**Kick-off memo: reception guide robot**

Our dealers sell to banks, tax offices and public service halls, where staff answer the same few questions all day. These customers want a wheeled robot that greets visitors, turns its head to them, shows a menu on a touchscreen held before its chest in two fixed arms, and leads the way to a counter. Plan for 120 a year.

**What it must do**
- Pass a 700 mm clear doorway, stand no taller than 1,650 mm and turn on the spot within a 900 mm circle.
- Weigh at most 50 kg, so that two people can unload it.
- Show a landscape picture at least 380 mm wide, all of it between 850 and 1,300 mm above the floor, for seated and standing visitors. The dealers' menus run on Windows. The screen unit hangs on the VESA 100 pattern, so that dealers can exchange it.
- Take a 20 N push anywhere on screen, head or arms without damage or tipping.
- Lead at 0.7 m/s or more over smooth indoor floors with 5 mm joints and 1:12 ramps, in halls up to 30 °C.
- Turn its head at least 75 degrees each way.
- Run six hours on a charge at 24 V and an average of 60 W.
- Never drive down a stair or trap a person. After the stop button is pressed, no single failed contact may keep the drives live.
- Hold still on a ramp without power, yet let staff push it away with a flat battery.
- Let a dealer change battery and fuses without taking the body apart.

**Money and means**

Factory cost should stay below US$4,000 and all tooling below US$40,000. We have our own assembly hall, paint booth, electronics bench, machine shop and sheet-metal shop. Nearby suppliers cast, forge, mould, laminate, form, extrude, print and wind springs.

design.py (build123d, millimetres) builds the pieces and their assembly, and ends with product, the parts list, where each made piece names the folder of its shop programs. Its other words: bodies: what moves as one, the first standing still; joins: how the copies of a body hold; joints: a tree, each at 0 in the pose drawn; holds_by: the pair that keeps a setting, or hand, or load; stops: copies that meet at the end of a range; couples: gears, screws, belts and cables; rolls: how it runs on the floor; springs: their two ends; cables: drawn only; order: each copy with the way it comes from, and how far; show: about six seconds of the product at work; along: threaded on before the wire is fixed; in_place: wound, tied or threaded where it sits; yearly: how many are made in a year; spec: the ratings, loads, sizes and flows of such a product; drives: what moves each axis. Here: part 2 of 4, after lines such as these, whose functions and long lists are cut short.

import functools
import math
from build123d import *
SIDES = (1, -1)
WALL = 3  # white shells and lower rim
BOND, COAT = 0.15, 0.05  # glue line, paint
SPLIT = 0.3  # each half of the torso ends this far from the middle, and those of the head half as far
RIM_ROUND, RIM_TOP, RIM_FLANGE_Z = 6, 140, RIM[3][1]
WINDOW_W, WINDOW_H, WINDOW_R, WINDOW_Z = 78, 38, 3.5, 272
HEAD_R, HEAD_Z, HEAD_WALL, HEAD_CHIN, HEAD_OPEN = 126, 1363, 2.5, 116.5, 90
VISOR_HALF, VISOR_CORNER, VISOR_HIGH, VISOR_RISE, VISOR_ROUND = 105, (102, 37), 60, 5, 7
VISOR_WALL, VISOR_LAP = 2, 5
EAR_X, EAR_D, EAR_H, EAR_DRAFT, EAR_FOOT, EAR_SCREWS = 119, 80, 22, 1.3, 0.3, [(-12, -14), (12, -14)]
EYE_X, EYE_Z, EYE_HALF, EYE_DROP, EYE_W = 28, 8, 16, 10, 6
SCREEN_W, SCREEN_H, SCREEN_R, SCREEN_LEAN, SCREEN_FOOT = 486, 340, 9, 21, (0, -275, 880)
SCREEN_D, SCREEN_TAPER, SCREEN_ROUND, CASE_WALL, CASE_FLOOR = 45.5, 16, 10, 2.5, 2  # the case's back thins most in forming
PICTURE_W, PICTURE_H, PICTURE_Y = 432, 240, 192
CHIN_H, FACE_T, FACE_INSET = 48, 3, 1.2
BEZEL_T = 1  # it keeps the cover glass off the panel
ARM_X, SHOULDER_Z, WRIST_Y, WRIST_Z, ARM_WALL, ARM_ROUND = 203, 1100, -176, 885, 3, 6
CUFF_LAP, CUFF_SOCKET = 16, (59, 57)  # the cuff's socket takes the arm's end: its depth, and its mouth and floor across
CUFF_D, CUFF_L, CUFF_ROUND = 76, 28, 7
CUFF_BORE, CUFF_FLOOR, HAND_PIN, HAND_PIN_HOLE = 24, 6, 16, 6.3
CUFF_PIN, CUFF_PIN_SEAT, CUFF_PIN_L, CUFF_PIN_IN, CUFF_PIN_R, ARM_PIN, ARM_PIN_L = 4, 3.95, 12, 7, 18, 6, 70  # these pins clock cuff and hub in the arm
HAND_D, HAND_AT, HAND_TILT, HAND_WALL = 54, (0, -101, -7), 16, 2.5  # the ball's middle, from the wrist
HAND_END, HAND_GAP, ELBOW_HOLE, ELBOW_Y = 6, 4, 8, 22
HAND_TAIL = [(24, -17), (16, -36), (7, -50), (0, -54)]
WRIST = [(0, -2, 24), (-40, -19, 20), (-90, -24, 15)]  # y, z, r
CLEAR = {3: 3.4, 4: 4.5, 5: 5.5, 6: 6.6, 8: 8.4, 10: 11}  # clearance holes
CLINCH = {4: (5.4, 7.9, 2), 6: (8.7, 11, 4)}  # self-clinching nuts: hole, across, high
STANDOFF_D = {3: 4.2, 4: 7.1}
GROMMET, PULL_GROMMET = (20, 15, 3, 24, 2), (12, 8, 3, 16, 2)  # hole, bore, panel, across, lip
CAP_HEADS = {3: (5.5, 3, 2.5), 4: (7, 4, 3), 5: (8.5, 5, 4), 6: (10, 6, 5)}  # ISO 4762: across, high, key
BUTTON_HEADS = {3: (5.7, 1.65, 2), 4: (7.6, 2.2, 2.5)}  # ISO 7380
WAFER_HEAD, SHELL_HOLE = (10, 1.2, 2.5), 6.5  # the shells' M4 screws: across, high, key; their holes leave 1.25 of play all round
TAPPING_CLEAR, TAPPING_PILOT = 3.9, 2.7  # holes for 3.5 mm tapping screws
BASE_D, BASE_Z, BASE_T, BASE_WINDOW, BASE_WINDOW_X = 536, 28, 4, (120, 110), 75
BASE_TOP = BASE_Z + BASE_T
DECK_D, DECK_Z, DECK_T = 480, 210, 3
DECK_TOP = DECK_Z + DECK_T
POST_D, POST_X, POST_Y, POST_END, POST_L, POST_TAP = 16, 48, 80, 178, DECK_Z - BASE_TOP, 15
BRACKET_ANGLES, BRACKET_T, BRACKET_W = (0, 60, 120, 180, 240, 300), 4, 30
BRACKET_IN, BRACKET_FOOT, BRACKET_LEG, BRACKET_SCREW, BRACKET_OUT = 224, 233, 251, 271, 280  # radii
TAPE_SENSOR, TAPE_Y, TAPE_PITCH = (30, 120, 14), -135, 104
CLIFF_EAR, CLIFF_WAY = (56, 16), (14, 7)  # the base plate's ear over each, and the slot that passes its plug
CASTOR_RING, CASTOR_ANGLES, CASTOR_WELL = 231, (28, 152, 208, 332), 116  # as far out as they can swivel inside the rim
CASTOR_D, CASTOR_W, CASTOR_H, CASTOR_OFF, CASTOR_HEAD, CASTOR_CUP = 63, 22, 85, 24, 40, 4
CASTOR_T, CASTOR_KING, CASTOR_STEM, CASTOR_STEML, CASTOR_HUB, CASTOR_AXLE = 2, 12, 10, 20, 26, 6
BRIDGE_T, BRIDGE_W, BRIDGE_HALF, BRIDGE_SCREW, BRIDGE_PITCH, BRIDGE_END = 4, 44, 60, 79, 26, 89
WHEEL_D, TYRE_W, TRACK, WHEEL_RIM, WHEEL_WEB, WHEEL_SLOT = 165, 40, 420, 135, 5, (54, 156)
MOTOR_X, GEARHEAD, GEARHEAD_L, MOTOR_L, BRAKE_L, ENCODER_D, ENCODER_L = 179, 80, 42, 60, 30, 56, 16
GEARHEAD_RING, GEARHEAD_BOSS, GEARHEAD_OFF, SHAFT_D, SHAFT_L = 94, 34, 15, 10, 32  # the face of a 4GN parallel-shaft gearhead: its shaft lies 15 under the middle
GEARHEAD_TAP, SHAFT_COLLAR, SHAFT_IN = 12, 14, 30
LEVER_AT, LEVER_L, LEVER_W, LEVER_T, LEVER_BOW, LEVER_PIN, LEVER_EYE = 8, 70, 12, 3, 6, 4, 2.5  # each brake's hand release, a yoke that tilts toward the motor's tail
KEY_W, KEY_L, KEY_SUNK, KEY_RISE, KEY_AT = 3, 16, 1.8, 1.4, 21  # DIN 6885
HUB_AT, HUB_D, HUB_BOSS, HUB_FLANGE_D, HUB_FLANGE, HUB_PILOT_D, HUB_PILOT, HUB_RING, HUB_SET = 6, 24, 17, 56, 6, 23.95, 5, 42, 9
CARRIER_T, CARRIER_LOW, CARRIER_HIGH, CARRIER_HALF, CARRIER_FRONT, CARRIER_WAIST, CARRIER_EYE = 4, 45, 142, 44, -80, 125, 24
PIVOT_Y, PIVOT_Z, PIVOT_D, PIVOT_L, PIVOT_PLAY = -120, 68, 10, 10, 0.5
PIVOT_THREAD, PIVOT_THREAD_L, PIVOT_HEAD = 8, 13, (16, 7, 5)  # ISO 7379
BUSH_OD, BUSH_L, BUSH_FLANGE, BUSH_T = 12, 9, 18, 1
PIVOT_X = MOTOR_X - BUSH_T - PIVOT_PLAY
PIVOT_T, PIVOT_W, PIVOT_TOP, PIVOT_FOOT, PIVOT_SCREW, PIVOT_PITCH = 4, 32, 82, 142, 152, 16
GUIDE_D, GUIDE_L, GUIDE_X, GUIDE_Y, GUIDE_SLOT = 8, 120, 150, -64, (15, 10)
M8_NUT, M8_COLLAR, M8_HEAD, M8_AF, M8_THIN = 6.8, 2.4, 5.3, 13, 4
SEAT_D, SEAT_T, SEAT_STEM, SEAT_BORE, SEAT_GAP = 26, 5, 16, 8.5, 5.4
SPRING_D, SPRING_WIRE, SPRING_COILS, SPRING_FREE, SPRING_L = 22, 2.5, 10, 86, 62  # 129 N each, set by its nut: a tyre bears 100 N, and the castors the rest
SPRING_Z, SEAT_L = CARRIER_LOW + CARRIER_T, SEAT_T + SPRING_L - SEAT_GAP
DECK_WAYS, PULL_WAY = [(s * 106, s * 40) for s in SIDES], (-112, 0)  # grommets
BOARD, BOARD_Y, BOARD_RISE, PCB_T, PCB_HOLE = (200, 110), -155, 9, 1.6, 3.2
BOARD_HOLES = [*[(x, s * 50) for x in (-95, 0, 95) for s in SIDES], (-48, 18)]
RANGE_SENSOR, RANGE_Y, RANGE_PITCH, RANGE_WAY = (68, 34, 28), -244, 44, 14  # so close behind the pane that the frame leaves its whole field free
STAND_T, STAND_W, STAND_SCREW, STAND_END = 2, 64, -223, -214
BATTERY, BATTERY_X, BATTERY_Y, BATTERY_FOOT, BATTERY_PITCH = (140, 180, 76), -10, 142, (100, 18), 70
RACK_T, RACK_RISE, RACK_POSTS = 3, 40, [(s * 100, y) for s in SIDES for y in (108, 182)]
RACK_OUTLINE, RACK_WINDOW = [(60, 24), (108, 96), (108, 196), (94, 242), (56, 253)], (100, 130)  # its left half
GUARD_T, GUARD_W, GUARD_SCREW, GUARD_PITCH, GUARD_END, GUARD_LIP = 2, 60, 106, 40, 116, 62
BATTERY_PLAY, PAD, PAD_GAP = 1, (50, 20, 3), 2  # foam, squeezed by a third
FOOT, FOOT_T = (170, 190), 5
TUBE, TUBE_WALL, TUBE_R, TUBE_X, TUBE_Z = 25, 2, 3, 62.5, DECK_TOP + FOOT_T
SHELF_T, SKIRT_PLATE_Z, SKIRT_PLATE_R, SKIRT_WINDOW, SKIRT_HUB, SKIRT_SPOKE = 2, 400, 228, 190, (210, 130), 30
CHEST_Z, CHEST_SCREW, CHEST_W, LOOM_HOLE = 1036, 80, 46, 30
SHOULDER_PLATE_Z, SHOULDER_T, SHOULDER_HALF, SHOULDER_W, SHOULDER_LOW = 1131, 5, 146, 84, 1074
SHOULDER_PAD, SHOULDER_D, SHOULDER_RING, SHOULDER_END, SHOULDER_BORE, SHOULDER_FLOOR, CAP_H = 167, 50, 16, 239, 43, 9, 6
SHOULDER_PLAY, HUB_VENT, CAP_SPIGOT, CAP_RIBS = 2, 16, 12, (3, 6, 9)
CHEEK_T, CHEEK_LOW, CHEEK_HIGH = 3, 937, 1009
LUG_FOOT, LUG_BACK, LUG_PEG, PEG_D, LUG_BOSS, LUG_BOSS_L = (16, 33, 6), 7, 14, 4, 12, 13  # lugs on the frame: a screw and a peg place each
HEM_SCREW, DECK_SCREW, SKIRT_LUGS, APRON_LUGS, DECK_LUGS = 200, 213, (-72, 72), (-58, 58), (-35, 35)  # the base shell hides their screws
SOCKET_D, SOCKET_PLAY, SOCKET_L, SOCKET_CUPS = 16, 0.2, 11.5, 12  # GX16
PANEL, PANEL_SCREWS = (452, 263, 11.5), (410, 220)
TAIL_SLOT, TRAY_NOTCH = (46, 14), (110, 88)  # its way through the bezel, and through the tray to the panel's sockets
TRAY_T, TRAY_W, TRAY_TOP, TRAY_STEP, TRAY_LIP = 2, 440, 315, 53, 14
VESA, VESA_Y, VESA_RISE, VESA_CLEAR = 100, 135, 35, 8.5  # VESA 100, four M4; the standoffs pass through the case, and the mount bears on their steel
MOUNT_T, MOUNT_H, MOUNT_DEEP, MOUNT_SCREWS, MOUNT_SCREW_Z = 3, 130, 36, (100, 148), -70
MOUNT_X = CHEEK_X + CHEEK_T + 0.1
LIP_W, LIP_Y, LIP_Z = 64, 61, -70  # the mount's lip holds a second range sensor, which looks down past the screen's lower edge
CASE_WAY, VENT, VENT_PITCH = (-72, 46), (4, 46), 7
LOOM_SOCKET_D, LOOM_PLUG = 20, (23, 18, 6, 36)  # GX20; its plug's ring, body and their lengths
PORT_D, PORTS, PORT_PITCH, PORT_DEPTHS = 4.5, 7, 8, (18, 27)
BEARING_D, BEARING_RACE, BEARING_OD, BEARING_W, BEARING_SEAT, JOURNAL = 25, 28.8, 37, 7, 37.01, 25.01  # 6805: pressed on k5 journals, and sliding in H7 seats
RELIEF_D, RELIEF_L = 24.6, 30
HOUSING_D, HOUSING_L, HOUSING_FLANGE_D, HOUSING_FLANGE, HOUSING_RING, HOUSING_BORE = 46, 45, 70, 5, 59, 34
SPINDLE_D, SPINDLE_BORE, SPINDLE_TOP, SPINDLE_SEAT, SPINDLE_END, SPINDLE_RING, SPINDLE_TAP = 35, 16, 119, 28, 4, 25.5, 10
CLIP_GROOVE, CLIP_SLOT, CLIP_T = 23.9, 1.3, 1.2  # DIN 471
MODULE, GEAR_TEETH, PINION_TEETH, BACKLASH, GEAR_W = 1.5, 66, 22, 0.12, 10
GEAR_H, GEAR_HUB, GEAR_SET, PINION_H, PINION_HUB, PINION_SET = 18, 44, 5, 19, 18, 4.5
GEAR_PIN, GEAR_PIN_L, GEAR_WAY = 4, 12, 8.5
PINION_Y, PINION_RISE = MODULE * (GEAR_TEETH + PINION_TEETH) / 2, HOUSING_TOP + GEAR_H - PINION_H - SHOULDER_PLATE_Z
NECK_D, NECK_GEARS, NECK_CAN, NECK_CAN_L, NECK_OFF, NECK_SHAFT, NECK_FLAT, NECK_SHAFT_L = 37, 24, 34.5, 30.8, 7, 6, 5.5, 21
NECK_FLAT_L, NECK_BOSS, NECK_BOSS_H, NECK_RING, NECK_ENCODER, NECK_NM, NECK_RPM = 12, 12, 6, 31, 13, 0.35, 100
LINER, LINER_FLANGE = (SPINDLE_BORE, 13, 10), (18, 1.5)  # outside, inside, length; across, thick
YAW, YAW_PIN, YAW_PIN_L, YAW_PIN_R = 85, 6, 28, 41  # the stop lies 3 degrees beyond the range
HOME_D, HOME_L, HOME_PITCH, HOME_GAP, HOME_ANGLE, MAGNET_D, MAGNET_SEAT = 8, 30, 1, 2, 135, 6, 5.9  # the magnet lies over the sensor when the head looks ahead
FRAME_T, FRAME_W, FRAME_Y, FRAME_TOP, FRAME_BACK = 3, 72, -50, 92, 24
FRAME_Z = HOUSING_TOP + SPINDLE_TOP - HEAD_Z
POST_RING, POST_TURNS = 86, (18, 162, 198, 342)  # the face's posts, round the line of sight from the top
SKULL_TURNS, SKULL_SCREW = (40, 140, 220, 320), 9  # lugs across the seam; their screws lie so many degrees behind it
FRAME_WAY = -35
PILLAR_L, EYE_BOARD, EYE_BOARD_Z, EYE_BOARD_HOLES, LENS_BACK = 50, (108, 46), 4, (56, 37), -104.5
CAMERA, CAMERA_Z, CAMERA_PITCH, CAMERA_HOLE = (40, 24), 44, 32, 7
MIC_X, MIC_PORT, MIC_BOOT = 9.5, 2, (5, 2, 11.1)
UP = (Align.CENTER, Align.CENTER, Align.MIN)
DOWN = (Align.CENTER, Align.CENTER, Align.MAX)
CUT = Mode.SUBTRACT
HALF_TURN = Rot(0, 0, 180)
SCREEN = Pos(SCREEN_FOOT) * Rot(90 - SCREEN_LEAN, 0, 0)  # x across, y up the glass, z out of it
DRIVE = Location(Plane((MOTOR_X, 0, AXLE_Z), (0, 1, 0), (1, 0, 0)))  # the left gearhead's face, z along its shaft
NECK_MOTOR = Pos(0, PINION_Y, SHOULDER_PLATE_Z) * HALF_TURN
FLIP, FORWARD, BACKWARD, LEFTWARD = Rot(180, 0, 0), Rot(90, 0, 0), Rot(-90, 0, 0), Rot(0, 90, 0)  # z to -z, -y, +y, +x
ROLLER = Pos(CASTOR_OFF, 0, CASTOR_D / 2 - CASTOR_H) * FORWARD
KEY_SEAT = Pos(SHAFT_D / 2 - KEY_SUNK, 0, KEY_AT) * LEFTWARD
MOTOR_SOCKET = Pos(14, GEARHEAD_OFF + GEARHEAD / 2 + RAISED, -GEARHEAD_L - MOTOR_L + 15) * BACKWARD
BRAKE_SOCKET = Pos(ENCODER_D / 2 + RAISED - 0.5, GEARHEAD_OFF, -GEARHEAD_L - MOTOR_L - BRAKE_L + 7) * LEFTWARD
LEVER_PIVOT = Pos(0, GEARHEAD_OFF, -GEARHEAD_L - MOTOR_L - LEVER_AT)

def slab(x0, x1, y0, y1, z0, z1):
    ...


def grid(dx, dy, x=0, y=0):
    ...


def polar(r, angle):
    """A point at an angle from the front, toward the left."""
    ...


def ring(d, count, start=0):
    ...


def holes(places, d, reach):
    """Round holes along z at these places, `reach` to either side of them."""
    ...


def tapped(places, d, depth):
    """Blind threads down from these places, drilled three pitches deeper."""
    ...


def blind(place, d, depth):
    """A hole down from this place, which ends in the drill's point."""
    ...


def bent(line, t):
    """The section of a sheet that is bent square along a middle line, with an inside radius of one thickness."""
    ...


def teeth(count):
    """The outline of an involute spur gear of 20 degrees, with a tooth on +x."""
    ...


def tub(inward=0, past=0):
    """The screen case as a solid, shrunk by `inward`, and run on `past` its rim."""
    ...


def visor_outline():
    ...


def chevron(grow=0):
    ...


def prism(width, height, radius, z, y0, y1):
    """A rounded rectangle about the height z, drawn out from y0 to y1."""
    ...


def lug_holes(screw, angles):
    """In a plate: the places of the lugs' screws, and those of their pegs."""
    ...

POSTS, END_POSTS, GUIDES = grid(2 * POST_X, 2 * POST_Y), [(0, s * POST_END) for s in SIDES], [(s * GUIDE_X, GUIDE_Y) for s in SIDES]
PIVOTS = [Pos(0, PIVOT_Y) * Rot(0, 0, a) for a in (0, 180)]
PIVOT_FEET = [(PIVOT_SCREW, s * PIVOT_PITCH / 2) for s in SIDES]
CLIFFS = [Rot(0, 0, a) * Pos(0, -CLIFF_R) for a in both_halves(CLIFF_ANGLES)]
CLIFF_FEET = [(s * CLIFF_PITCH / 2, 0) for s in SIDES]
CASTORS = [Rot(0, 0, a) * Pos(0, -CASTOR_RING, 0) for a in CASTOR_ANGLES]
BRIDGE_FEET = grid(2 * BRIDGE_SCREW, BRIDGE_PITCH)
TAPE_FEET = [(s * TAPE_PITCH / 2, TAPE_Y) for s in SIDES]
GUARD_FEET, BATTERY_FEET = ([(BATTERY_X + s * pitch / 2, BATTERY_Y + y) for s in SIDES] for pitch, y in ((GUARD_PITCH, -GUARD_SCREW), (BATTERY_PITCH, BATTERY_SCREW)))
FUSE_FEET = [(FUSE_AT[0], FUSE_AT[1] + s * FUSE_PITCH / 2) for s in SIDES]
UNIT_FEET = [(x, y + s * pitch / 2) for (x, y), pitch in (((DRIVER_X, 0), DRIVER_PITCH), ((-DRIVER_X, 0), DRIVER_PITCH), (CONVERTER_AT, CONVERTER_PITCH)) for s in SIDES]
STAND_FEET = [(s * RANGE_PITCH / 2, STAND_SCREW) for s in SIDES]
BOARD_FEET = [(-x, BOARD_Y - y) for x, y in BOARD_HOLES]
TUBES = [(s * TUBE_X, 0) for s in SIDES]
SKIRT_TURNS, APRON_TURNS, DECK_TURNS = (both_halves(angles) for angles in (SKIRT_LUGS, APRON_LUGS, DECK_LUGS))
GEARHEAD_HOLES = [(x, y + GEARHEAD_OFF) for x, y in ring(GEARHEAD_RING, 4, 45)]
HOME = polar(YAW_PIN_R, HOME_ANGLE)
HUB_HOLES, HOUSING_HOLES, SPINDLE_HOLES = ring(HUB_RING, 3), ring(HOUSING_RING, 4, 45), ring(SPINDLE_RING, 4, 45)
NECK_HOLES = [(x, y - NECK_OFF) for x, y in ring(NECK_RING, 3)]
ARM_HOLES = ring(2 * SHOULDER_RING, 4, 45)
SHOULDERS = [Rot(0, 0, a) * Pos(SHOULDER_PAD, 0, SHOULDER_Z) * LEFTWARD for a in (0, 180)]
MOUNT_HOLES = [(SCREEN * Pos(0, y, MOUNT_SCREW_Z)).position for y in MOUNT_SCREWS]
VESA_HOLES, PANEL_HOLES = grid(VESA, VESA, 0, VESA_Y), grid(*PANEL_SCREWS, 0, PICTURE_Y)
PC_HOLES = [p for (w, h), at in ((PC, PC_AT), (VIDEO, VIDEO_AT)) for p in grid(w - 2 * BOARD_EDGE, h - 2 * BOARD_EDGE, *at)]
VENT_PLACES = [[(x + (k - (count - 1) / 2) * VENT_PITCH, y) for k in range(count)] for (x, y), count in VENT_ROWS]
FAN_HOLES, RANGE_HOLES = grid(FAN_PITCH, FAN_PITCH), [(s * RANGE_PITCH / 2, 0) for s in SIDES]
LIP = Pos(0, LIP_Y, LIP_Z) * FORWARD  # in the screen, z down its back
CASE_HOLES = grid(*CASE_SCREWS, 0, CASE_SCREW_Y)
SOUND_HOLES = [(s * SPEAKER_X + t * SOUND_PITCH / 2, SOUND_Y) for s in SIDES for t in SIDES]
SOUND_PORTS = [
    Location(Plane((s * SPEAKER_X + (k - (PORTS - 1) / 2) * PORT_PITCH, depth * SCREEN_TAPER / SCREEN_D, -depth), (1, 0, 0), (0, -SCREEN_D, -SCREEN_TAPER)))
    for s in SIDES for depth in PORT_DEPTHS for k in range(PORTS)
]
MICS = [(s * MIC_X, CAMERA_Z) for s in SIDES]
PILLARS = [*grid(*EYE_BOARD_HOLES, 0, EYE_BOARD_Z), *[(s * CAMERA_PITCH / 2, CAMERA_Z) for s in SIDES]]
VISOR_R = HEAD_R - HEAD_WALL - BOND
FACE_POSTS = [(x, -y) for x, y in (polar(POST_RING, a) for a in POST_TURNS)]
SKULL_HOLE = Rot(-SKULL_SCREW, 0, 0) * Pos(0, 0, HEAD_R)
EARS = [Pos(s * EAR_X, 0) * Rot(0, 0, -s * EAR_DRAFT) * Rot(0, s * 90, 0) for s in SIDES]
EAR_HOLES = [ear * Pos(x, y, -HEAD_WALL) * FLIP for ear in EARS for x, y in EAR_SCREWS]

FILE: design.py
def make_arm_hub():
    length = SHOULDER_END - SHOULDER_PAD
    with BuildPart() as hub:
        Cylinder(SHOULDER_D / 2 - BOND, length, align=UP)
        holes([(0, 0, length)], SHOULDER_BORE, length - SHOULDER_FLOOR)
        for end in (0, -1):
            chamfer(hub.edges().filter_by(GeomType.CIRCLE).group_by(Axis.Z)[end], 0.5)
        holes([(0, 0)], HUB_VENT, length)
        holes(ARM_HOLES, CLEAR[5], length)
        holes([Pos(0, 0, ARM_X - SHOULDER_PAD) * FORWARD], ARM_PIN, SHOULDER_D)
    return hub.part


def make_cuff():
    with BuildPart() as cuff:
        Cylinder(CUFF_D / 2, CUFF_L, align=UP)
        fillet(cuff.edges().filter_by(GeomType.CIRCLE), CUFF_ROUND)
        Cone(*(d / 2 for d in CUFF_SOCKET), CUFF_LAP, align=UP, mode=CUT)
        holes([(0, 0)], CUFF_BORE, CUFF_L - CUFF_FLOOR)
        holes([(0, 0, CUFF_L)], CLEAR[6], CUFF_FLOOR)
        blind((0, -HAND_PIN, CUFF_L), HAND_PIN_HOLE, CUFF_FLOOR)  # clocks the hand
        blind(Pos(0, CUFF_PIN_R, CUFF_LAP) * FLIP, CUFF_PIN_SEAT, CUFF_PIN_IN)
    return cuff.part


def cradle(gap):
    """The section of the screen's lower edge, grown by `gap`. Its round back corner is the root of the wrist."""
    corner = (SCREEN_TAPER - gap, -SCREEN_D - gap)
    with BuildSketch() as flat:
        Polygon((-gap, FACE_T + gap), (-gap, 0), corner, (80, -SCREEN_D - gap), (80, FACE_T + gap), align=None)
        fillet(flat.vertices().sort_by_distance(corner)[0], SCREEN_ROUND + gap)
    return flat.sketch


def fist(wall=0):
    """Ball and wrist as a solid, shrunk by `wall`."""
    r, tail = HAND_D / 2 - wall, [(max(x - wall, 0), z + wall * (x < 10)) for x, z in HAND_TAIL]
    seat, gap = Pos(0, CUFF_L - WRIST_Y, -WRIST_Z) * SCREEN, HAND_GAP + wall
    with BuildPart() as hand:
        with BuildSketch(Plane.XZ):
            with BuildLine():
                CenterArc((0, 0), r, 0, 90)
                Spline((r, 0), *tail, tangents=((0, -1), (-1, 0)))
                Line(tail[-1], (0, r))
            make_face()
        drop = revolve(axis=Axis.Z, mode=Mode.PRIVATE)
        for y, z, radius in WRIST:
            with BuildSketch(Plane((0, y, z), (0, 0, 1), (0, -1, 0))):
                Circle(radius - 1.1 * wall)
        loft()
        add(Pos(HAND_AT) * Rot(HAND_TILT, 0, 90) * drop)
        extrude(seat * (Plane.YZ * cradle(gap)), HAND_D, both=True, mode=CUT)  # the screen's lower edge passes clear here
    return hand.part


def make_hand():
    with BuildPart() as hand:
        add(fist())
        add(fist(HAND_WALL) & slab(-50, 50, -200, -HAND_END, -100, 100), mode=CUT)
        with Locations(FORWARD):
            Cylinder(7, 13, align=UP)
        with Locations(Pos(0, 0, -HAND_PIN) * BACKWARD):
            Cylinder(3, 4, align=UP)
        holes([FORWARD], 7, 13)
        holes([Pos(s * 13, 0, 0) * FORWARD for s in SIDES], 6, HAND_END + 1)  # the powder runs out here
    return hand.part


# ---------------------------------------------------------------- head
def ball(inward=0):
    """The front half of the head as a solid, with a drafted flat for each ear."""
    with BuildPart() as half:
        Sphere(HEAD_R - inward, rotation=(0, 0, 45))
        split(bisect_by=Plane.XZ)
        for ear in EARS:
            split(bisect_by=Plane(ear).offset(-inward), keep=Keep.BOTTOM)
    return half.part


@functools.cache
def skull():
    with BuildPart() as half:
        add(ball())
        add(ball(HEAD_WALL), mode=CUT)
        split(bisect_by=Plane.XY.offset(-HEAD_CHIN))
        Cylinder(HEAD_OPEN / 2, HEAD_R, align=DOWN, mode=CUT)
        split(bisect_by=Plane.XZ.offset(SPLIT / 2))
    return half.part


def make_head_front():
    with BuildPart() as half:
        add(skull())
        extrude(Plane.XZ * visor_outline(), 200, mode=CUT)
        holes(EAR_HOLES, TAPPING_CLEAR, 2 * HEAD_WALL)
    return half.part


def make_head_back():
    with BuildPart() as half:
        add(HALF_TURN * skull())
        holes([Rot(0, a, 0) * SKULL_HOLE for a in SKULL_TURNS], TAPPING_CLEAR, 2 * HEAD_WALL)
    return half.part


def make_face_post():
    with BuildPart() as post:
        with Locations(Pos(0, FRAME_Y, POST_RING) * FORWARD):
            Cylinder(9, HEAD_R, align=UP)
        add(ball(HEAD_WALL + 2.5), mode=CUT)
        with Locations(Pos(0, FRAME_Y, POST_RING) * FORWARD):
            Cylinder(5, HEAD_R, align=UP)
            Cylinder(TAPPING_PILOT / 2, 14, align=UP, mode=CUT)
        add(ball(HEAD_WALL + BOND), mode=Mode.INTERSECT)
    return post.part


def make_skull_lug():
    with BuildPart() as lug:
        add(slab(-10, 10, -20, 28, 0, HEAD_R))
        Sphere(HEAD_R - HEAD_WALL - 3, rotation=(0, 90, 0), mode=CUT)
        with Locations(SKULL_HOLE):
            Cylinder(4.5, 16, align=DOWN)
        Sphere(HEAD_R - HEAD_WALL - BOND, rotation=(0, 90, 0), mode=Mode.INTERSECT)
        holes([SKULL_HOLE], TAPPING_PILOT, 17)
    return lug.part


def make_visor():
    half, high = VISOR_HALF + VISOR_LAP, VISOR_HIGH + VISOR_LAP
    with BuildPart() as visor:
        Sphere(VISOR_R)
        Sphere(VISOR_R - VISOR_WALL, mode=CUT)
        add(slab(-half, half, -200, -46, VISOR_RISE - high, VISOR_RISE + high), mode=Mode.INTERSECT)
        for s in SIDES:  # the eyes shine through an inlaid lens, not through smoked acrylic
            extrude(Plane.XZ * Pos(s * EYE_X, EYE_Z) * chevron(BOND), 200, mode=CUT)
        holes([Pos(0, 0, CAMERA_Z) * FORWARD], CAMERA_HOLE, 200)
        holes([Pos(x, 0, z) * FORWARD for x, z in MICS], MIC_PORT, 200)
    return visor.part


def make_eye_lens():
    with BuildPart() as lens:
        add(prism(2 * (EYE_X + EYE_HALF + EYE_W + 1), EYE_DROP + EYE_W + 8, 5, EYE_Z - EYE_DROP / 2, -200, LENS_BACK))
        Sphere(VISOR_R - VISOR_WALL - BOND, mode=Mode.INTERSECT)
        Sphere(VISOR_R - VISOR_WALL - BOND - 1.6, mode=CUT)
        for s in SIDES:
            extrude(Plane.XZ.offset(-LENS_BACK) * Pos(s * EYE_X, EYE_Z) * chevron(), 30)
        Sphere(VISOR_R, mode=Mode.INTERSECT)
    return lens.part


def make_ear_pod():
    r, t = EAR_D / 2, HEAD_WALL
    with BuildPart() as ear:
        with BuildSketch(Plane.XZ):
            with BuildLine():
                Spline((r, 0), (0.8 * r, 0.55 * EAR_H), (0, EAR_H), tangents=((-0.2, 1), (-1, 0)))
                Line((0, EAR_H), (0, EAR_H - t))
                Spline((r - 3.5, t), (0.8 * r - 2, 0.55 * EAR_H - 1.6), (0, EAR_H - t), tangents=((-0.4, 1), (-1, 0)))
                Polyline((r - 3.5, t), (10, t), (10, 0), (r, 0))
            make_face()
        revolve(axis=Axis.Z)
        with Locations(*[(x, y, -EAR_FOOT) for x, y in EAR_SCREWS]):  # it stands on its two bosses
            Cylinder(4.5, 13, align=UP)
        holes(EAR_SCREWS, TAPPING_PILOT, 12)
    return ear.part


def make_head_frame():
    with BuildPart() as frame:
        foot, upright = FRAME_Z + FRAME_T / 2, FRAME_Y + FRAME_T / 2
        extrude(Plane.YZ * bent([(FRAME_BACK, foot), (upright, foot), (upright, FRAME_TOP)], FRAME_T), FRAME_W / 2, both=True)
        fillet(frame.edges().filter_by(Axis.Z).group_by(Axis.Y)[-1], 15)
        fillet(frame.edges().filter_by(Axis.Y).group_by(Axis.Z)[-1], 6)
        holes([(0, 0, foot)], SPINDLE_BORE + 0.5, FRAME_T)
        holes([(x, y, foot) for x, y in SPINDLE_HOLES], CLEAR[4], FRAME_T)
        for places, d in ((FACE_POSTS, TAPPING_CLEAR), (PILLARS, 3), ([(0, FRAME_WAY)], GROMMET[0])):
            holes([Pos(x, upright, z) * FORWARD for x, z in places], d, FRAME_T)
    return frame.part


def make_eye_board():
    with BuildPart() as board:
        Box(*EYE_BOARD, PCB_T, align=UP)
        holes(grid(*EYE_BOARD_HOLES), PCB_HOLE, 2 * PCB_T)
    return board.part


# ---------------------------------------------------------------- neck drive
def make_bearing_housing():
    with BuildPart() as housing:
        Cylinder(HOUSING_FLANGE_D / 2, HOUSING_FLANGE, align=DOWN)
        Cylinder(HOUSING_D / 2, HOUSING_L, align=DOWN)
        holes([(0, 0, 0), (0, 0, -HOUSING_L)], BEARING_SEAT, BEARING_W)
        for level in (0, -1):
            chamfer(housing.edges().filter_by(GeomType.CIRCLE).group_by(Axis.Z)[level], 0.5)
        holes([(0, 0)], HOUSING_BORE, HOUSING_L)
        holes(HOUSING_HOLES, CLEAR[4], HOUSING_FLANGE)
    return housing.part


def make_spindle():
    """z = 0 rests on the upper bearing."""
    with BuildPart() as spindle:
        with Locations((0, 0, GEAR_H)):
            Cylinder(SPINDLE_D / 2, SPINDLE_TOP - GEAR_H, align=UP)
        Cylinder(SPINDLE_SEAT / 2 - 0.02, GEAR_H, align=UP)
        Cylinder(JOURNAL / 2, HOUSING_L + SPINDLE_END, align=DOWN)
        for level in (0, -1):
            chamfer(spindle.edges().filter_by(GeomType.CIRCLE).group_by(Axis.Z)[level], 0.5)
        with BuildSketch(Plane.XY.offset(-HOUSING_L)):
            Circle(BEARING_D)
            Circle(CLIP_GROOVE / 2, mode=CUT)
        extrude(amount=-CLIP_SLOT, mode=CUT)
        with BuildSketch(Plane.XY.offset(-HOUSING_L / 2)):
            Circle(BEARING_D)
            Circle(RELIEF_D / 2, mode=CUT)
        extrude(amount=RELIEF_L / 2, both=True, mode=CUT)
        holes([(0, 0)], SPINDLE_BORE, SPINDLE_TOP)
        tapped([(x, y, SPINDLE_TOP) for x, y in SPINDLE_HOLES], 4, SPINDLE_TAP)
        holes([Pos(0, 0, GEAR_SET) * LEFTWARD], GEAR_PIN, SPINDLE_SEAT)
    return spindle.part


def make_neck_gear():
    with BuildPart() as gear:
        extrude(Plane.XY.offset(GEAR_H - GEAR_W) * teeth(GEAR_TEETH), GEAR_W, dir=(0, 0, 1))
        with Locations((0, 0, 0.5)):
            Cylinder(GEAR_HUB / 2, GEAR_H - 1, align=UP)
        holes([(0, 0)], SPINDLE_SEAT, 2 * GEAR_H)
        holes([Pos(0, 0, GEAR_SET) * LEFTWARD], GEAR_PIN, GEAR_HUB)
        holes(HOUSING_HOLES, GEAR_WAY, 2 * GEAR_H)  # the housing's screws go in through these
        holes([HOME], MAGNET_SEAT, 2 * GEAR_H)
        holes([(0, -YAW_PIN_R)], YAW_PIN, 2 * GEAR_H)
    return gear.part


def make_neck_pinion():
    with BuildPart() as pinion:
        extrude(Plane.XY.offset(PINION_H - GEAR_W) * teeth(PINION_TEETH), GEAR_W, dir=(0, 0, 1))
        Cylinder(PINION_HUB / 2, PINION_H, align=UP)
        holes([(0, 0)], NECK_SHAFT, 2 * PINION_H)
        holes([Pos(0, PINION_HUB / 2, PINION_SET) * FORWARD], 3, PINION_HUB / 2)
    return pinion.part


# ---------------------------------------------------------------- screen
def make_screen_case():
    with BuildPart() as case:
        add(tub())
        add(tub(CASE_WALL, 1), mode=CUT)
        with BuildSketch(Plane.XY.offset(-SCREEN_D)):
            with Locations(*[at for row in VENT_PLACES for at in row]):
                SlotOverall(*VENT[::-1], rotation=90)
            with Locations(CASE_WAY):
                Circle((LOOM_SOCKET_D + SOCKET_PLAY) / 2)
            with Locations(*VESA_HOLES):
                Circle(VESA_CLEAR / 2)
            with Locations(*CASE_HOLES):
                Circle(CLEAR[4] / 2)
        extrude(amount=2 * CASE_WALL, mode=CUT)
        holes(SOUND_PORTS, PORT_D, 2 * CASE_WALL)
    return case.part


def screen_face(y0, y1):
    with BuildSketch() as flat:
        with Locations((0, SCREEN_H / 2)):
            RectangleRounded(SCREEN_W - 2 * FACE_INSET, SCREEN_H - 2 * FACE_INSET, SCREEN_R - FACE_INSET)
        with Locations((0, (y0 + y1) / 2)):
            Rectangle(SCREEN_W, y1 - y0, mode=Mode.INTERSECT)
    return flat.sketch


def make_screen_bezel():
    with BuildPart() as bezel:
        extrude(screen_face(CHIN_H + 0.2, SCREEN_H), BEZEL_T)
        with Locations((0, PICTURE_Y)):
            Box(PICTURE_W + 0.6, PICTURE_H + 0.6, 4 * FACE_T, mode=CUT)
        with BuildSketch(), Locations((0, PICTURE_Y + PANEL[1] / 2)):  # for the touch glass's tail
            RectangleRounded(*TAIL_SLOT, 2)
        extrude(amount=BEZEL_T, mode=CUT)
    return bezel.part


def make_screen_strip():
    with BuildPart() as strip:
        extrude(screen_face(0, CHIN_H), FACE_T)
    return strip.part


def make_screen_tray():
    back = -PANEL[2] - TRAY_T / 2
    with BuildPart() as tray:
        extrude(Plane.YZ * bent([(TRAY_TOP, back), (TRAY_STEP, back), (TRAY_STEP, -TRAY_T / 2), (TRAY_LIP, -TRAY_T / 2)], TRAY_T), TRAY_W / 2, both=True)
        with BuildSketch(Plane.XY.offset(back)):  # the panel's sockets are reached here, and the touch glass's tail meets no cut edge
            with Locations((0, TRAY_TOP)):
                RectangleRounded(TRAY_NOTCH[0], 2 * TRAY_NOTCH[1], 8)
        extrude(amount=TRAY_T, both=True, mode=CUT)
        for places, d in ((PANEL_HOLES, CLEAR[3]), (PC_HOLES, STANDOFF_D[3]), (VESA_HOLES + CASE_HOLES, STANDOFF_D[4])):
            holes([(x, y, back) for x, y in places], d, TRAY_T)
        holes(SOUND_HOLES, STANDOFF_D[3], TRAY_T)
    return tray.part


def make_screen_mount():
    x, web = MOUNT_X + MOUNT_T / 2, -PANEL[2] - VESA_RISE - MOUNT_T / 2
    with BuildPart() as mount:
        section = bent([(x, -SCREEN_D - MOUNT_DEEP), (x, web), (-x, web), (-x, -SCREEN_D - MOUNT_DEEP)], MOUNT_T)
        extrude(Plane.XZ.offset(-VESA_Y) * section, MOUNT_H / 2, both=True)
        fillet(mount.edges().filter_by(Axis.X).group_by(Axis.Z)[0], 6)
        lip = LIP_Y + MOUNT_T / 2
        extrude(Plane.YZ * bent([(VESA_Y, web), (lip, web), (lip, LIP_Z - RANGE_SENSOR[1] / 2)], MOUNT_T), LIP_W / 2, both=True)
        fillet(mount.edges().filter_by(Axis.Y).group_by(Axis.Z)[0], 6)
        holes([LIP * Pos(p) for p in RANGE_HOLES], CLEAR[3], MOUNT_T)
        holes([LIP], RANGE_WAY, MOUNT_T)
        holes([(*p, web) for p in VESA_HOLES], CLEAR[4], MOUNT_T)
        holes([(0, VESA_Y, web)], 70, MOUNT_T)
        holes([Pos(0, y, MOUNT_SCREW_Z) * LEFTWARD for y in MOUNT_SCREWS], CLEAR[6], 2 * x)
    return mount.part


# ---------------------------------------------------------------- column
def make_column_foot():
    with BuildPart() as foot:
        with BuildSketch():
            RectangleRounded(*FOOT, 12)
            RectangleRounded(60, 110, 12, mode=CUT)
        extrude(amount=FOOT_T)
        holes(POSTS, CLEAR[6], 2 * FOOT_T)
        holes(TUBES, 10, 2 * FOOT_T)  # vents
    return foot.part


def make_column_tube():
    with BuildPart() as tube:
        with BuildSketch():
            RectangleRounded(TUBE, TUBE, TUBE_R)
            offset(amount=-TUBE_WALL, mode=CUT)
        extrude(amount=SHOULDER_PLATE_Z - TUBE_Z)
    return tube.part


def make_skirt_plate():
    """A hub on the column, with a braced wing to each side for the shells' lugs."""
    with BuildPart() as plate:
        with BuildSketch() as flat:
            for s in SIDES:
                Polygon((0, 0), *[polar(2 * SKIRT_PLATE_R, s * a) for a in (APRON_LUGS[1], 180 - APRON_LUGS[1])][::s], align=None)
            Circle(SKIRT_WINDOW, mode=CUT)
            for angle in APRON_LUGS:
                Rectangle(SKIRT_SPOKE, 2 * SKIRT_PLATE_R, rotation=angle)
            SlotOverall(*SKIRT_HUB)
            Circle(SKIRT_PLATE_R, mode=Mode.INTERSECT)
            fillet(flat.vertices().filter_by(lambda corner: abs(corner.X) > SKIRT_HUB[1] / 2), 8)
            with Locations(*TUBES):
                RectangleRounded(TUBE + 0.4, TUBE + 0.4, TUBE_R, mode=CUT)
        extrude(amount=SHELF_T)
        holes([(0, 0)], LOOM_HOLE, 2 * SHELF_T)
        for places, d in zip(lug_holes(HEM_SCREW, SKIRT_TURNS + APRON_TURNS), (CLEAR[4], PEG_D + 0.4)):
            holes(places, d, 2 * SHELF_T)
    return plate.part


def make_chest_plate():
    with BuildPart() as plate:
        with BuildSketch() as flat:
            Rectangle(2 * TUBE_X + CHEST_W, CHEST_W)
            Rectangle(CHEST_W, 2 * (CHEST_SCREW - LUG_BACK + LUG_FOOT[1]))
            fillet(flat.vertices(), 8)
            with Locations(*TUBES):
                RectangleRounded(TUBE + 0.4, TUBE + 0.4, TUBE_R, mode=CUT)
        extrude(amount=SHELF_T)
        holes([(0, 0)], LOOM_HOLE, 2 * SHELF_T)
        for places, d in zip(lug_holes(CHEST_SCREW, (0, 180)), (CLEAR[4], PEG_D + 0.4)):
            holes(places, d, 2 * SHELF_T)
    return plate.part


def make_screen_cheek():
    low, high = MOUNT_HOLES
    lean = math.tan(math.radians(SCREEN_LEAN))
    front = [(low.Y - 13 + (z - low.Z) * lean, z) for z in (CHEEK_HIGH, CHEEK_LOW)]
    with BuildPart() as cheek:
        with BuildSketch(Plane.YZ) as flat:
            Polygon((TUBE / 2 - 6, CHEEK_LOW), (TUBE / 2 - 6, CHEEK_HIGH), *front, align=None)
            fillet(flat.vertices(), 5)
            with Locations((-75, (CHEEK_LOW + CHEEK_HIGH) / 2)):
                SlotOverall(80, 32, mode=CUT)
        extrude(amount=CHEEK_T)
        holes([Pos(p) * LEFTWARD for p in (low, high)], CLINCH[6][0], 2 * CHEEK_T)
    return cheek.part


def make_shoulder_plate():
    x, top = SHOULDER_HALF - SHOULDER_T / 2, SHOULDER_PLATE_Z + SHOULDER_T / 2
    level = Pos(0, 0, SHOULDER_PLATE_Z)
    with BuildPart() as plate:
        extrude(Plane.XZ * bent([(x, SHOULDER_LOW), (x, top), (-x, top), (-x, SHOULDER_LOW)], SHOULDER_T), SHOULDER_W / 2, both=True)
        fillet(plate.edges().filter_by(Axis.X).group_by(Axis.Z)[0], 10)
        with BuildSketch(Plane(level)) as flat:
            Polygon((95, 0), (36, PINION_Y + 30), (-36, PINION_Y + 30), (-95, 0), (-42, -58), (42, -58), align=None)
            fillet(flat.vertices(), 12)
        extrude(amount=SHOULDER_T)
        with BuildSketch(Plane(level)):  # the stop pin runs here
            SlotArc(CenterArc((0, 0), YAW_PIN_R, -90 - YAW - 2, 2 * YAW + 4), YAW_PIN + 1.5)
        extrude(amount=SHOULDER_T, mode=CUT)
        for places, d in (([level], HOUSING_D + 0.3), ([level * Pos(p) for p in HOUSING_HOLES], 4), ([level * Pos(HOME)], HOME_D),
                          ([NECK_MOTOR], NECK_BOSS + 0.3), ([NECK_MOTOR * Pos(p) for p in NECK_HOLES], CLEAR[3])):
            holes(places, d, 2 * SHOULDER_T)
        holes([at * Pos(*p, x - SHOULDER_PAD) for at in SHOULDERS for p in ARM_HOLES], 5, SHOULDER_T)
    return plate.part

# ---------------------------------------------------------------- chassis
def make_base_plate():
    feet = [at * Pos(p) for frames, places in ((CASTORS, BRIDGE_FEET), (CLIFFS, CLIFF_FEET)) for at in frames for p in places]
    with BuildPart() as plate:
        with BuildSketch() as flat:
            Circle(BASE_D / 2)
            with Locations(*CASTORS):
                Circle(CASTOR_WELL / 2, mode=CUT)
            fillet(flat.vertices().filter_by(lambda v: abs(v.Y) > 1 and math.hypot(v.X, v.Y) > BASE_D / 2 - 1), 3)
            for x, size in ((TRACK / 2, WHEEL_SLOT), (BASE_WINDOW_X, BASE_WINDOW)):
                with Locations(*[(s * x, 0) for s in SIDES]):
                    RectangleRounded(*size, 8, mode=CUT)
            with Locations(*CLIFFS):
                with Locations((0, CLIFF_EAR[1])):
                    RectangleRounded(CLIFF_EAR[0], 3 * CLIFF_EAR[1], 5)
                SlotOverall(*CLIFF_WAY, mode=CUT)
        extrude(amount=BASE_T)
        for places, d in ((POSTS + END_POSTS, CLEAR[6]), (GUIDES, CLEAR[8]), ([(0, TAPE_Y)], 14), (feet, 4),
                          (TAPE_FEET + [polar(BRACKET_FOOT, a) for a in BRACKET_ANGLES], 4), ([at * Pos(p) for at in PIVOTS for p in PIVOT_FEET], 5)):
            holes(places, d, 2 * BASE_T)
    return plate.part


def make_deck():
    screws, pegs = lug_holes(DECK_SCREW, DECK_TURNS)
    with BuildPart() as deck:
        Cylinder(DECK_D / 2, DECK_T, align=UP)
        for places, d in ((POSTS + END_POSTS, CLEAR[6]), (DECK_WAYS, GROMMET[0]), ([PULL_WAY], PULL_GROMMET[0]), (UNIT_FEET + STAND_FEET + RACK_POSTS, CLINCH[4][0]),
                          (screws, CLEAR[4]), (pegs, PEG_D + 0.4), (BOARD_FEET, STANDOFF_D[3])):
            holes(places, d, 2 * DECK_T)
    return deck.part


def make_deck_post():
    with BuildPart() as rod:
        Cylinder(POST_D / 2, POST_L, align=UP)
        chamfer(rod.edges().filter_by(GeomType.CIRCLE), 0.5)
        tapped([Pos(0, 0, POST_L), FLIP], 6, POST_TAP)
    return rod.part


def make_battery_shelf():
    with BuildPart() as shelf:
        with BuildSketch() as flat:
            Polygon(*RACK_OUTLINE, *[(-x, y) for x, y in RACK_OUTLINE[::-1]], align=None)
            fillet(flat.vertices(), 8)
            with Locations((BATTERY_X, BATTERY_Y)):
                RectangleRounded(*RACK_WINDOW, 12, mode=CUT)
        extrude(amount=RACK_T)
        holes(RACK_POSTS, CLEAR[4], 2 * RACK_T)
        holes(GUARD_FEET + BATTERY_FEET + FUSE_FEET, CLINCH[4][0], 2 * RACK_T)
    return shelf.part


def make_castor_bridge():
    leg, low, high = BRIDGE_HALF + BRIDGE_T / 2, BRIDGE_T / 2, CASTOR_H - BASE_TOP + BRIDGE_T / 2
    with BuildPart() as bridge:
        extrude(Plane.XZ * bent([(BRIDGE_END, low), (leg, low), (leg, high), (-leg, high), (-leg, low), (-BRIDGE_END, low)], BRIDGE_T), BRIDGE_W / 2, both=True)
        for end in (0, -1):
            fillet(bridge.edges().filter_by(Axis.Z).group_by(Axis.X)[end], 5)
        holes([(0, 0)], CLEAR[10], CASTOR_H)
        holes(BRIDGE_FEET, CLEAR[4], 2 * BRIDGE_T)
    return bridge.part


def make_battery_guard():
    leg, low, high = BATTERY[1] / 2 + BATTERY_PLAY + GUARD_T / 2, GUARD_T / 2, BATTERY[2] + PAD_GAP + GUARD_T / 2
    with BuildPart() as guard:
        extrude(Plane.YZ * bent([(GUARD_END, low), (leg, low), (leg, high), (GUARD_LIP, high)], GUARD_T), GUARD_W / 2, both=True)
        for end in (0, -1):
            fillet(guard.edges().filter_by(Axis.Z).group_by(Axis.Y)[end], 5)
        holes([(s * GUARD_PITCH / 2, GUARD_SCREW) for s in SIDES], CLEAR[4], 2 * GUARD_T)
    return guard.part


def make_rim_bracket():
    low, high = BASE_TOP + BRACKET_T / 2, RIM_FLANGE_Z - WALL - BRACKET_T / 2
    with BuildPart() as bracket:
        extrude(Plane.YZ * bent([(-BRACKET_IN, low), (-BRACKET_LEG, low), (-BRACKET_LEG, high), (-BRACKET_OUT, high)], BRACKET_T), BRACKET_W / 2, both=True)
        for end in (0, -1):
            fillet(bracket.edges().filter_by(Axis.Z).group_by(Axis.Y)[end], 5)
        holes([(0, -BRACKET_FOOT, low)], CLEAR[4], BRACKET_T)
        holes([(0, -BRACKET_SCREW, high)], 4, BRACKET_T)
    return bracket.part


def make_sensor_stand():
    foot, upright = DECK_TOP + STAND_T / 2, RANGE_Y + STAND_T / 2
    with BuildPart() as stand:
        extrude(Plane.YZ * bent([(STAND_END, foot), (upright, foot), (upright, WINDOW_Z + 16)], STAND_T), STAND_W / 2, both=True)
        holes([(*p, foot) for p in STAND_FEET], CLEAR[4], STAND_T)
        holes([Pos(s * RANGE_PITCH / 2, upright, WINDOW_Z) * FORWARD for s in SIDES], CLEAR[3], STAND_T)
        holes([Pos(0, upright, WINDOW_Z) * FORWARD], RANGE_WAY, STAND_T)
    return stand.part


def make_motor_carrier():
    web, low, eye = MOTOR_X + CARRIER_T / 2, CARRIER_LOW + CARRIER_T / 2, CARRIER_EYE / 2
    with BuildPart() as carrier:
        section = bent([(web, PIVOT_Z), (web, low), (-web, low), (-web, PIVOT_Z)], CARRIER_T)
        extrude(Plane.XZ.offset(-CARRIER_HALF) * section, CARRIER_HALF - CARRIER_FRONT, dir=(0, -1, 0))
        with BuildSketch(Plane.YZ.offset(web), Plane.YZ.offset(-web)) as cheek:
            Polygon((CARRIER_HALF, PIVOT_Z - eye), (CARRIER_HALF, CARRIER_HIGH), (-CARRIER_HALF, CARRIER_HIGH), (PIVOT_Y - eye, PIVOT_Z + eye - 3), (PIVOT_Y - eye, PIVOT_Z - eye), align=None)
            fillet(cheek.vertices().filter_by(lambda v: v.X < 0 or v.Y > PIVOT_Z), 8)
        extrude(amount=CARRIER_T / 2, both=True)
        with BuildSketch(Plane.XY.offset(low)):
            with Locations((0, -CARRIER_HALF)):
                RectangleRounded(2 * CARRIER_WAIST, 2 * CARRIER_HALF, 15, align=(Align.CENTER, Align.MAX))
            with Locations(*GUIDES):
                SlotOverall(*GUIDE_SLOT, rotation=90)
        extrude(amount=CARRIER_T, both=True, mode=CUT)
        for at in (DRIVE, HALF_TURN * DRIVE):
            holes([at], GEARHEAD_BOSS + 0.3, 2 * CARRIER_T)
            holes([at * Pos(p) for p in GEARHEAD_HOLES], CLEAR[5], CARRIER_T)
        holes([Pos(0, PIVOT_Y, PIVOT_Z) * LEFTWARD], BUSH_OD, 2 * web)
    return carrier.part


def make_pivot_bracket():
    upright, foot = PIVOT_X - PIVOT_T / 2, BASE_TOP + PIVOT_T / 2
    with BuildPart() as bracket:
        extrude(Plane.XZ * bent([(upright, PIVOT_TOP), (upright, foot), (PIVOT_FOOT, foot)], PIVOT_T), PIVOT_W / 2, both=True)
        fillet(bracket.edges().filter_by(Axis.X).group_by(Axis.Z)[-1], 10)
        fillet(bracket.edges().filter_by(Axis.Z).group_by(Axis.X)[0], 4)
        holes([(*p, foot) for p in PIVOT_FEET], CLEAR[5], PIVOT_T)
        holes([Pos(upright, 0, PIVOT_Z) * LEFTWARD], CLEAR[8], PIVOT_T)
    return bracket.part


def make_wheel_hub():
    length = HUB_BOSS + HUB_FLANGE + HUB_PILOT
    with BuildPart() as hub:
        Cylinder(HUB_D / 2, HUB_BOSS, align=UP)
        with Locations((0, 0, HUB_BOSS)):
            Cylinder(HUB_FLANGE_D / 2, HUB_FLANGE, align=UP)
            Cylinder(HUB_PILOT_D / 2, HUB_FLANGE + HUB_PILOT, align=UP)
        for level in (0, -1):
            chamfer(hub.edges().filter_by(GeomType.CIRCLE).group_by(Axis.Z)[level], 0.5)
        holes([(0, 0)], SHAFT_D, length)
        add(slab(0, SHAFT_D / 2 + KEY_RISE, -KEY_W / 2, KEY_W / 2, 0, length), mode=CUT)
        holes([(*p, HUB_BOSS) for p in HUB_HOLES], 5, HUB_FLANGE)
        holes([Pos(0, HUB_D / 2, HUB_SET) * FORWARD], 4, HUB_D / 2)
    return hub.part


def make_spring_seat():
    with BuildPart() as seat:
        Cylinder(SEAT_D / 2, SEAT_T, align=DOWN)
        Cylinder(SEAT_STEM / 2, SEAT_L, align=DOWN)
        chamfer(seat.edges().group_by(Axis.Z)[0], 0.5)
        holes([(0, 0)], SEAT_BORE, SEAT_L)
    return seat.part


def sleeve(outer, inner, length):
    with BuildPart() as part:
        Cylinder(outer / 2, length, align=UP)
        holes([(0, 0)], inner, length)
    return part.part


def make_spring():
    return sleeve(SPRING_D, SPRING_D - 2 * SPRING_WIRE, SPRING_L)


def make_chassis_board():
    with BuildPart() as board:
        Box(*BOARD, PCB_T, align=UP)
        holes(BOARD_HOLES, PCB_HOLE, 2 * PCB_T)
    return board.part


# ---------------------------------------------------------------- standard parts
def keyed(af, top, depth):
    """A hexagon socket down from that height."""
    extrude(Plane.XY.offset(top) * Face(Wire.make_polygon(ring(af / math.cos(math.pi / 6), 6))), depth, dir=(0, 0, -1), mode=CUT)


@functools.cache
def cap_screw(d, length):
    across, high, key = CAP_HEADS[d]
    with BuildPart() as screw:
        Cylinder(across / 2, high, align=UP)
        chamfer(screw.edges().group_by(Axis.Z)[-1], d / 12)
        Cylinder(d / 2, length, align=DOWN)
        keyed(key, high, 0.55 * high)
    return screw.part


@functools.cache
def button_screw(d, length):
    across, high, key = BUTTON_HEADS[d]
    with BuildPart() as screw:
        Cylinder(across / 2, high, align=UP)
        fillet(screw.edges().group_by(Axis.Z)[-1], 0.85 * high)
        Cylinder(d / 2, length, align=DOWN)
        keyed(key, high, 0.6 * high)
    return screw.part


def wafer_screw(length):
    across, high, key = WAFER_HEAD
    with BuildPart() as screw:
        Cylinder(across / 2, high, align=UP)
        fillet(screw.edges().group_by(Axis.Z)[-1], high / 2)
        Cylinder(2, length, align=DOWN)
        keyed(key, high, 2)
    return screw.part


def make_pivot_screw():
    across, high, key = PIVOT_HEAD
    with BuildPart() as screw:
        Cylinder(across / 2, high, align=UP)
        Cylinder(PIVOT_D / 2 - 0.015, PIVOT_L, align=DOWN)
        Cylinder(PIVOT_THREAD / 2, PIVOT_L + PIVOT_THREAD_L, align=DOWN)
        for end in (0, -1):
            chamfer(screw.edges().group_by(Axis.Z)[end], 0.6)
        keyed(key, high, 4.2)
    return screw.part


def make_guide():
    with BuildPart() as bolt:
        add(nut(M8_AF, GUIDE_D / 2, M8_HEAD))
        with Locations((0, 0, M8_HEAD)):
            Cylinder(GUIDE_D / 2, GUIDE_L + M8_HEAD, align=DOWN)
        chamfer(bolt.edges().group_by(Axis.Z)[0], 0.6)
    return bolt.part


def set_screw(d, length):
    with BuildPart() as screw:
        Cylinder(d / 2, length, align=DOWN)
        chamfer(screw.edges().group_by(Axis.Z)[0], 0.12 * d)
        keyed(d / 2, 0, d / 2)
    return screw.part


def make_tapping_screw():
    with BuildPart() as screw:
        Cylinder(3.3, 2.9, align=UP)
        fillet(screw.edges().group_by(Axis.Z)[-1], 1.2)
        Cylinder(1.75, 13, align=DOWN)
        chamfer(screw.edges().group_by(Axis.Z)[0], 1.4)
        with Locations((0, 0, 2.9)), PolarLocations(0, 2, 0, 180):
            Box(3.6, 0.9, 3, mode=CUT)
    return screw.part


def nut(af, bore, high, collar=0):
    with BuildPart() as part:
        with BuildSketch():
            RegularPolygon(af / 2, 6, major_radius=False)
        extrude(amount=high)
        Cylinder(af / 2 - 0.5, high + collar, align=UP)
        holes([(0, 0)], bore, high + collar)
    return part.part


@functools.cache
def clinch_nut(d):
    hole, across, high = CLINCH[d]
    with BuildPart() as part:
        Cylinder(across / 2, high, align=UP)
        Cylinder(hole / 2, 0.9, align=DOWN)
        holes([(0, 0)], d, high)
    return part.part


def insert(d, length):
    with BuildPart() as part:
        Cylinder((d + 1) / 2, length, align=DOWN)
        holes([(0, 0)], d, length)
    return part.part


def standoff(d, af, length):
    """A hexagon standoff with a stud under it."""
    with BuildPart() as part:
        with BuildSketch():
            RegularPolygon(af / 2, 6, major_radius=False, rotation=30)
        extrude(amount=length)
        Cylinder(d / 2, 6, align=DOWN)
        holes([(0, 0, length)], d, 2 * d)
    return part.part


def pin(d, length, edge=0.4):
    with BuildPart() as part:
        Cylinder(d / 2, length, align=UP)
        chamfer(part.edges().filter_by(GeomType.CIRCLE), edge)
    return part.part


def make_key():
    with BuildPart() as key:
        with BuildSketch():
            SlotOverall(KEY_L, KEY_W)
        extrude(amount=KEY_W)
    return key.part


def make_bush():
    with BuildPart() as bush:
        Cylinder(BUSH_OD / 2, BUSH_L - BUSH_T, align=DOWN)
        chamfer(bush.edges().group_by(Axis.Z)[0], 0.45)
        Cylinder(BUSH_FLANGE / 2, BUSH_T, align=UP)
        holes([(0, 0)], PIVOT_D + 0.08, BUSH_L)
    return bush.part


def make_outer_ring():
    with BuildPart() as part:
        Cylinder(BEARING_OD / 2, BEARING_W, align=UP)
        holes([(0, 0, 0), (0, 0, BEARING_W)], BEARING_OD - 3.6, 0.3)  # the seals lie back
        holes([(0, 0)], BEARING_RACE + 0.1, BEARING_W)
    return part.part


def make_circlip():
    inner = CLIP_GROOVE / 2
    with BuildPart() as clip:
        with BuildSketch():
            with Locations((0, 0.6)):
                Circle(inner + 2.4)
            with Locations((0, -inner)):
                Rectangle(12.2, 10)
            Circle(inner + 4.4, mode=Mode.INTERSECT)
            Circle(inner, mode=CUT)
            Rectangle(4.2, 2 * inner, align=(Align.CENTER, Align.MAX), mode=CUT)
            with Locations(*[(s * 4.1, -inner - 1.8) for s in SIDES]):
                Circle(1, mode=CUT)
        extrude(amount=CLIP_T)
    return clip.part


def make_shoulder_cap():
    with BuildPart() as cap:
        Cylinder(SHOULDER_D / 2, CAP_H, align=UP)
        fillet(cap.edges().group_by(Axis.Z)[-1], CAP_H - 1)
        Cylinder(SHOULDER_BORE / 2 - 2.5, CAP_SPIGOT, align=DOWN)
        with Locations(*[(0, 0, -z) for z in CAP_RIBS]):  # the ribs are drawn as they lie bent in the bore
            Cylinder(SHOULDER_BORE / 2 + 0.04, 0.8)
        holes([(0, 0, -CAP_SPIGOT)], SHOULDER_BORE - 9, CAP_SPIGOT + CAP_H / 2)
    return cap.part


def make_neck_liner():
    outside, inside, length = LINER
    with BuildPart() as liner:
        Cylinder(LINER_FLANGE[0] / 2, LINER_FLANGE[1], align=UP)
        Cylinder(outside / 2, length, align=DOWN)
        chamfer(liner.edges().group_by(Axis.Z)[0], 0.5)
        holes([(0, 0)], inside, length)
    return liner.part


def grommet(hole, bore, t, across, lip):
    with BuildPart() as part:
        with Locations((0, 0, lip / 2), (0, 0, -t - lip / 2)):
            Cylinder(across / 2, lip)
        fillet(part.edges().filter_by(GeomType.CIRCLE), 0.4 * lip)
        Cylinder(hole / 2, t, align=DOWN)
        holes([(0, 0)], bore, t + lip)
    return part.part


# ---------------------------------------------------------------- bought units
def make_castor_head():
    with BuildPart() as head:
        Cylinder(CASTOR_HEAD / 2, CASTOR_CUP, align=DOWN)
        fillet(head.edges().sort_by(Axis.Z)[-1], CASTOR_CUP / 2)
        Cylinder(CASTOR_KING / 2, CASTOR_CUP + CASTOR_T + 2.4, align=DOWN)
        with Locations((0, 0, -CASTOR_CUP - CASTOR_T - 0.4)):
            Cylinder(CASTOR_KING / 2 + 2.5, 2, align=DOWN)
        Cylinder(CASTOR_STEM / 2, CASTOR_STEML, align=UP)
        chamfer(head.edges().sort_by(Axis.Z)[-1], 1)
    return head.part


def make_castor_fork():
    top, wide = -CASTOR_CUP - 0.2, CASTOR_HUB + 2 * CASTOR_T
    with BuildPart() as fork:
        with BuildSketch(Plane.XY.offset(top)):
            Circle(CASTOR_HEAD / 2)
            Rectangle(CASTOR_HEAD * 0.7, wide)
        extrude(amount=-CASTOR_T)
        for s in SIDES:
            with BuildSketch(Plane.XZ.offset(s * (CASTOR_HUB + CASTOR_T) / 2)):
                with Locations((0, top - CASTOR_T / 2)):
                    Rectangle(CASTOR_HEAD * 0.7, CASTOR_T)
                with Locations((CASTOR_OFF, CASTOR_D / 2 - CASTOR_H)):
                    Circle(CASTOR_AXLE * 1.3)
                make_hull()
            extrude(amount=CASTOR_T / 2, both=True)
        with Locations(ROLLER):
            Cylinder(CASTOR_AXLE * 0.85, wide + CASTOR_AXLE * 0.8)
            Cylinder(CASTOR_AXLE * 0.85, CASTOR_HUB, mode=CUT)
            Cylinder(CASTOR_AXLE / 2, CASTOR_HUB)
        holes([(0, 0)], CASTOR_KING + 0.2, CASTOR_T - top)
    return fork.part


def make_castor_wheel():
    with BuildPart() as wheel:
        with Locations(ROLLER):
            Cylinder(CASTOR_D / 2, CASTOR_W)
            fillet(wheel.edges().filter_by(GeomType.CIRCLE), CASTOR_W * 0.2)
            Cylinder(CASTOR_D * 0.37, CASTOR_W, mode=CUT)
            Cylinder(CASTOR_D * 0.37, CASTOR_W / 2)
            Cylinder(CASTOR_AXLE * 1.15, CASTOR_HUB - 0.4)
            Cylinder(CASTOR_AXLE / 2 + 0.1, CASTOR_HUB, mode=CUT)
    return wheel.part


def make_drive_motor():
    with BuildPart() as motor:
        for top, length, corner in ((0, GEARHEAD_L, 6), (-GEARHEAD_L, MOTOR_L, 20)):
            with BuildSketch(Plane((0, GEARHEAD_OFF, top))):
                RectangleRounded(GEARHEAD, GEARHEAD, corner)
            extrude(amount=-length)
        with Locations((0, GEARHEAD_OFF, -GEARHEAD_L - MOTOR_L)):
            Cylinder(ENCODER_D / 2, BRAKE_L, align=DOWN)
            Cylinder(ENCODER_D / 2 - 4, BRAKE_L + ENCODER_L, align=DOWN)
        Cylinder(GEARHEAD_BOSS / 2, CARRIER_T, align=UP)
        sockets([MOTOR_SOCKET, BRAKE_SOCKET])
        holes([(0, 0)], SHAFT_COLLAR + 0.1, SHAFT_IN)
        holes([LEVER_PIVOT * Pos(s * ENCODER_D / 2, 0) * LEFTWARD for s in SIDES], LEVER_PIN + 0.1, LEVER_PIN + 0.1)
        tapped(GEARHEAD_HOLES, 5, GEARHEAD_TAP)
    return motor.part


def make_brake_lever():
    inner = ENCODER_D / 2 + 2
    with BuildPart() as lever:
        with BuildSketch():
            Circle(inner + LEVER_BOW)
            Circle(inner, mode=CUT)
            split(bisect_by=Plane((0, -LEVER_BOW, 0), z_dir=(0, 1, 0)))
        extrude(amount=LEVER_BOW / 2, both=True)
        with BuildSketch():
            SlotCenterPoint((0, (inner + LEVER_BOW + LEVER_L) / 2), (0, LEVER_L), LEVER_W)
            with Locations((0, LEVER_L)):  # the wire is hooked in from the side
                Circle(LEVER_EYE / 2, mode=CUT)
                Rectangle(LEVER_W, 1.7, align=(Align.MIN, Align.CENTER), mode=CUT)
        extrude(amount=LEVER_T / 2, both=True)
        with Locations(*turned(PAIR, Pos(ENCODER_D / 2 - LEVER_PIN, 0) * LEFTWARD)):
            Cylinder(LEVER_PIN / 2, LEVER_PIN + LEVER_BOW, align=UP)
    return lever.part


def make_drive_shaft():
    with BuildPart() as shaft:
        Cylinder(SHAFT_D / 2 - 0.01, SHAFT_L, align=UP)
        chamfer(shaft.edges().group_by(Axis.Z)[-1], 0.5)
        with Locations((0, 0, HUB_AT)):
            Cylinder(SHAFT_COLLAR / 2, HUB_AT + SHAFT_IN - 0.1, align=DOWN)
        with BuildSketch(Plane(KEY_SEAT)):
            SlotOverall(KEY_L, KEY_W)
        extrude(amount=KEY_W, mode=CUT)
    return shaft.part


def make_tyre():
    with BuildPart() as tyre:
        Cylinder(WHEEL_D / 2, TYRE_W)
        fillet(tyre.edges().filter_by(GeomType.CIRCLE), 8)
        holes([(0, 0)], WHEEL_RIM, TYRE_W)
    return tyre.part


def make_wheel_centre():
    web = MOTOR_X + HUB_AT + HUB_BOSS + HUB_FLANGE - TRACK / 2
    with BuildPart() as centre:
        Cylinder(WHEEL_RIM / 2, TYRE_W)
        holes([(0, 0)], WHEEL_RIM - 8, TYRE_W)
        with Locations((0, 0, web)):
            Cylinder(WHEEL_RIM / 2 - 1, WHEEL_WEB, align=UP)
        for places, d in (([(0, 0)], HUB_D), (HUB_HOLES, CLEAR[5]), (ring(92, 6), 24)):
            holes(places, d, TYRE_W)
    return centre.part
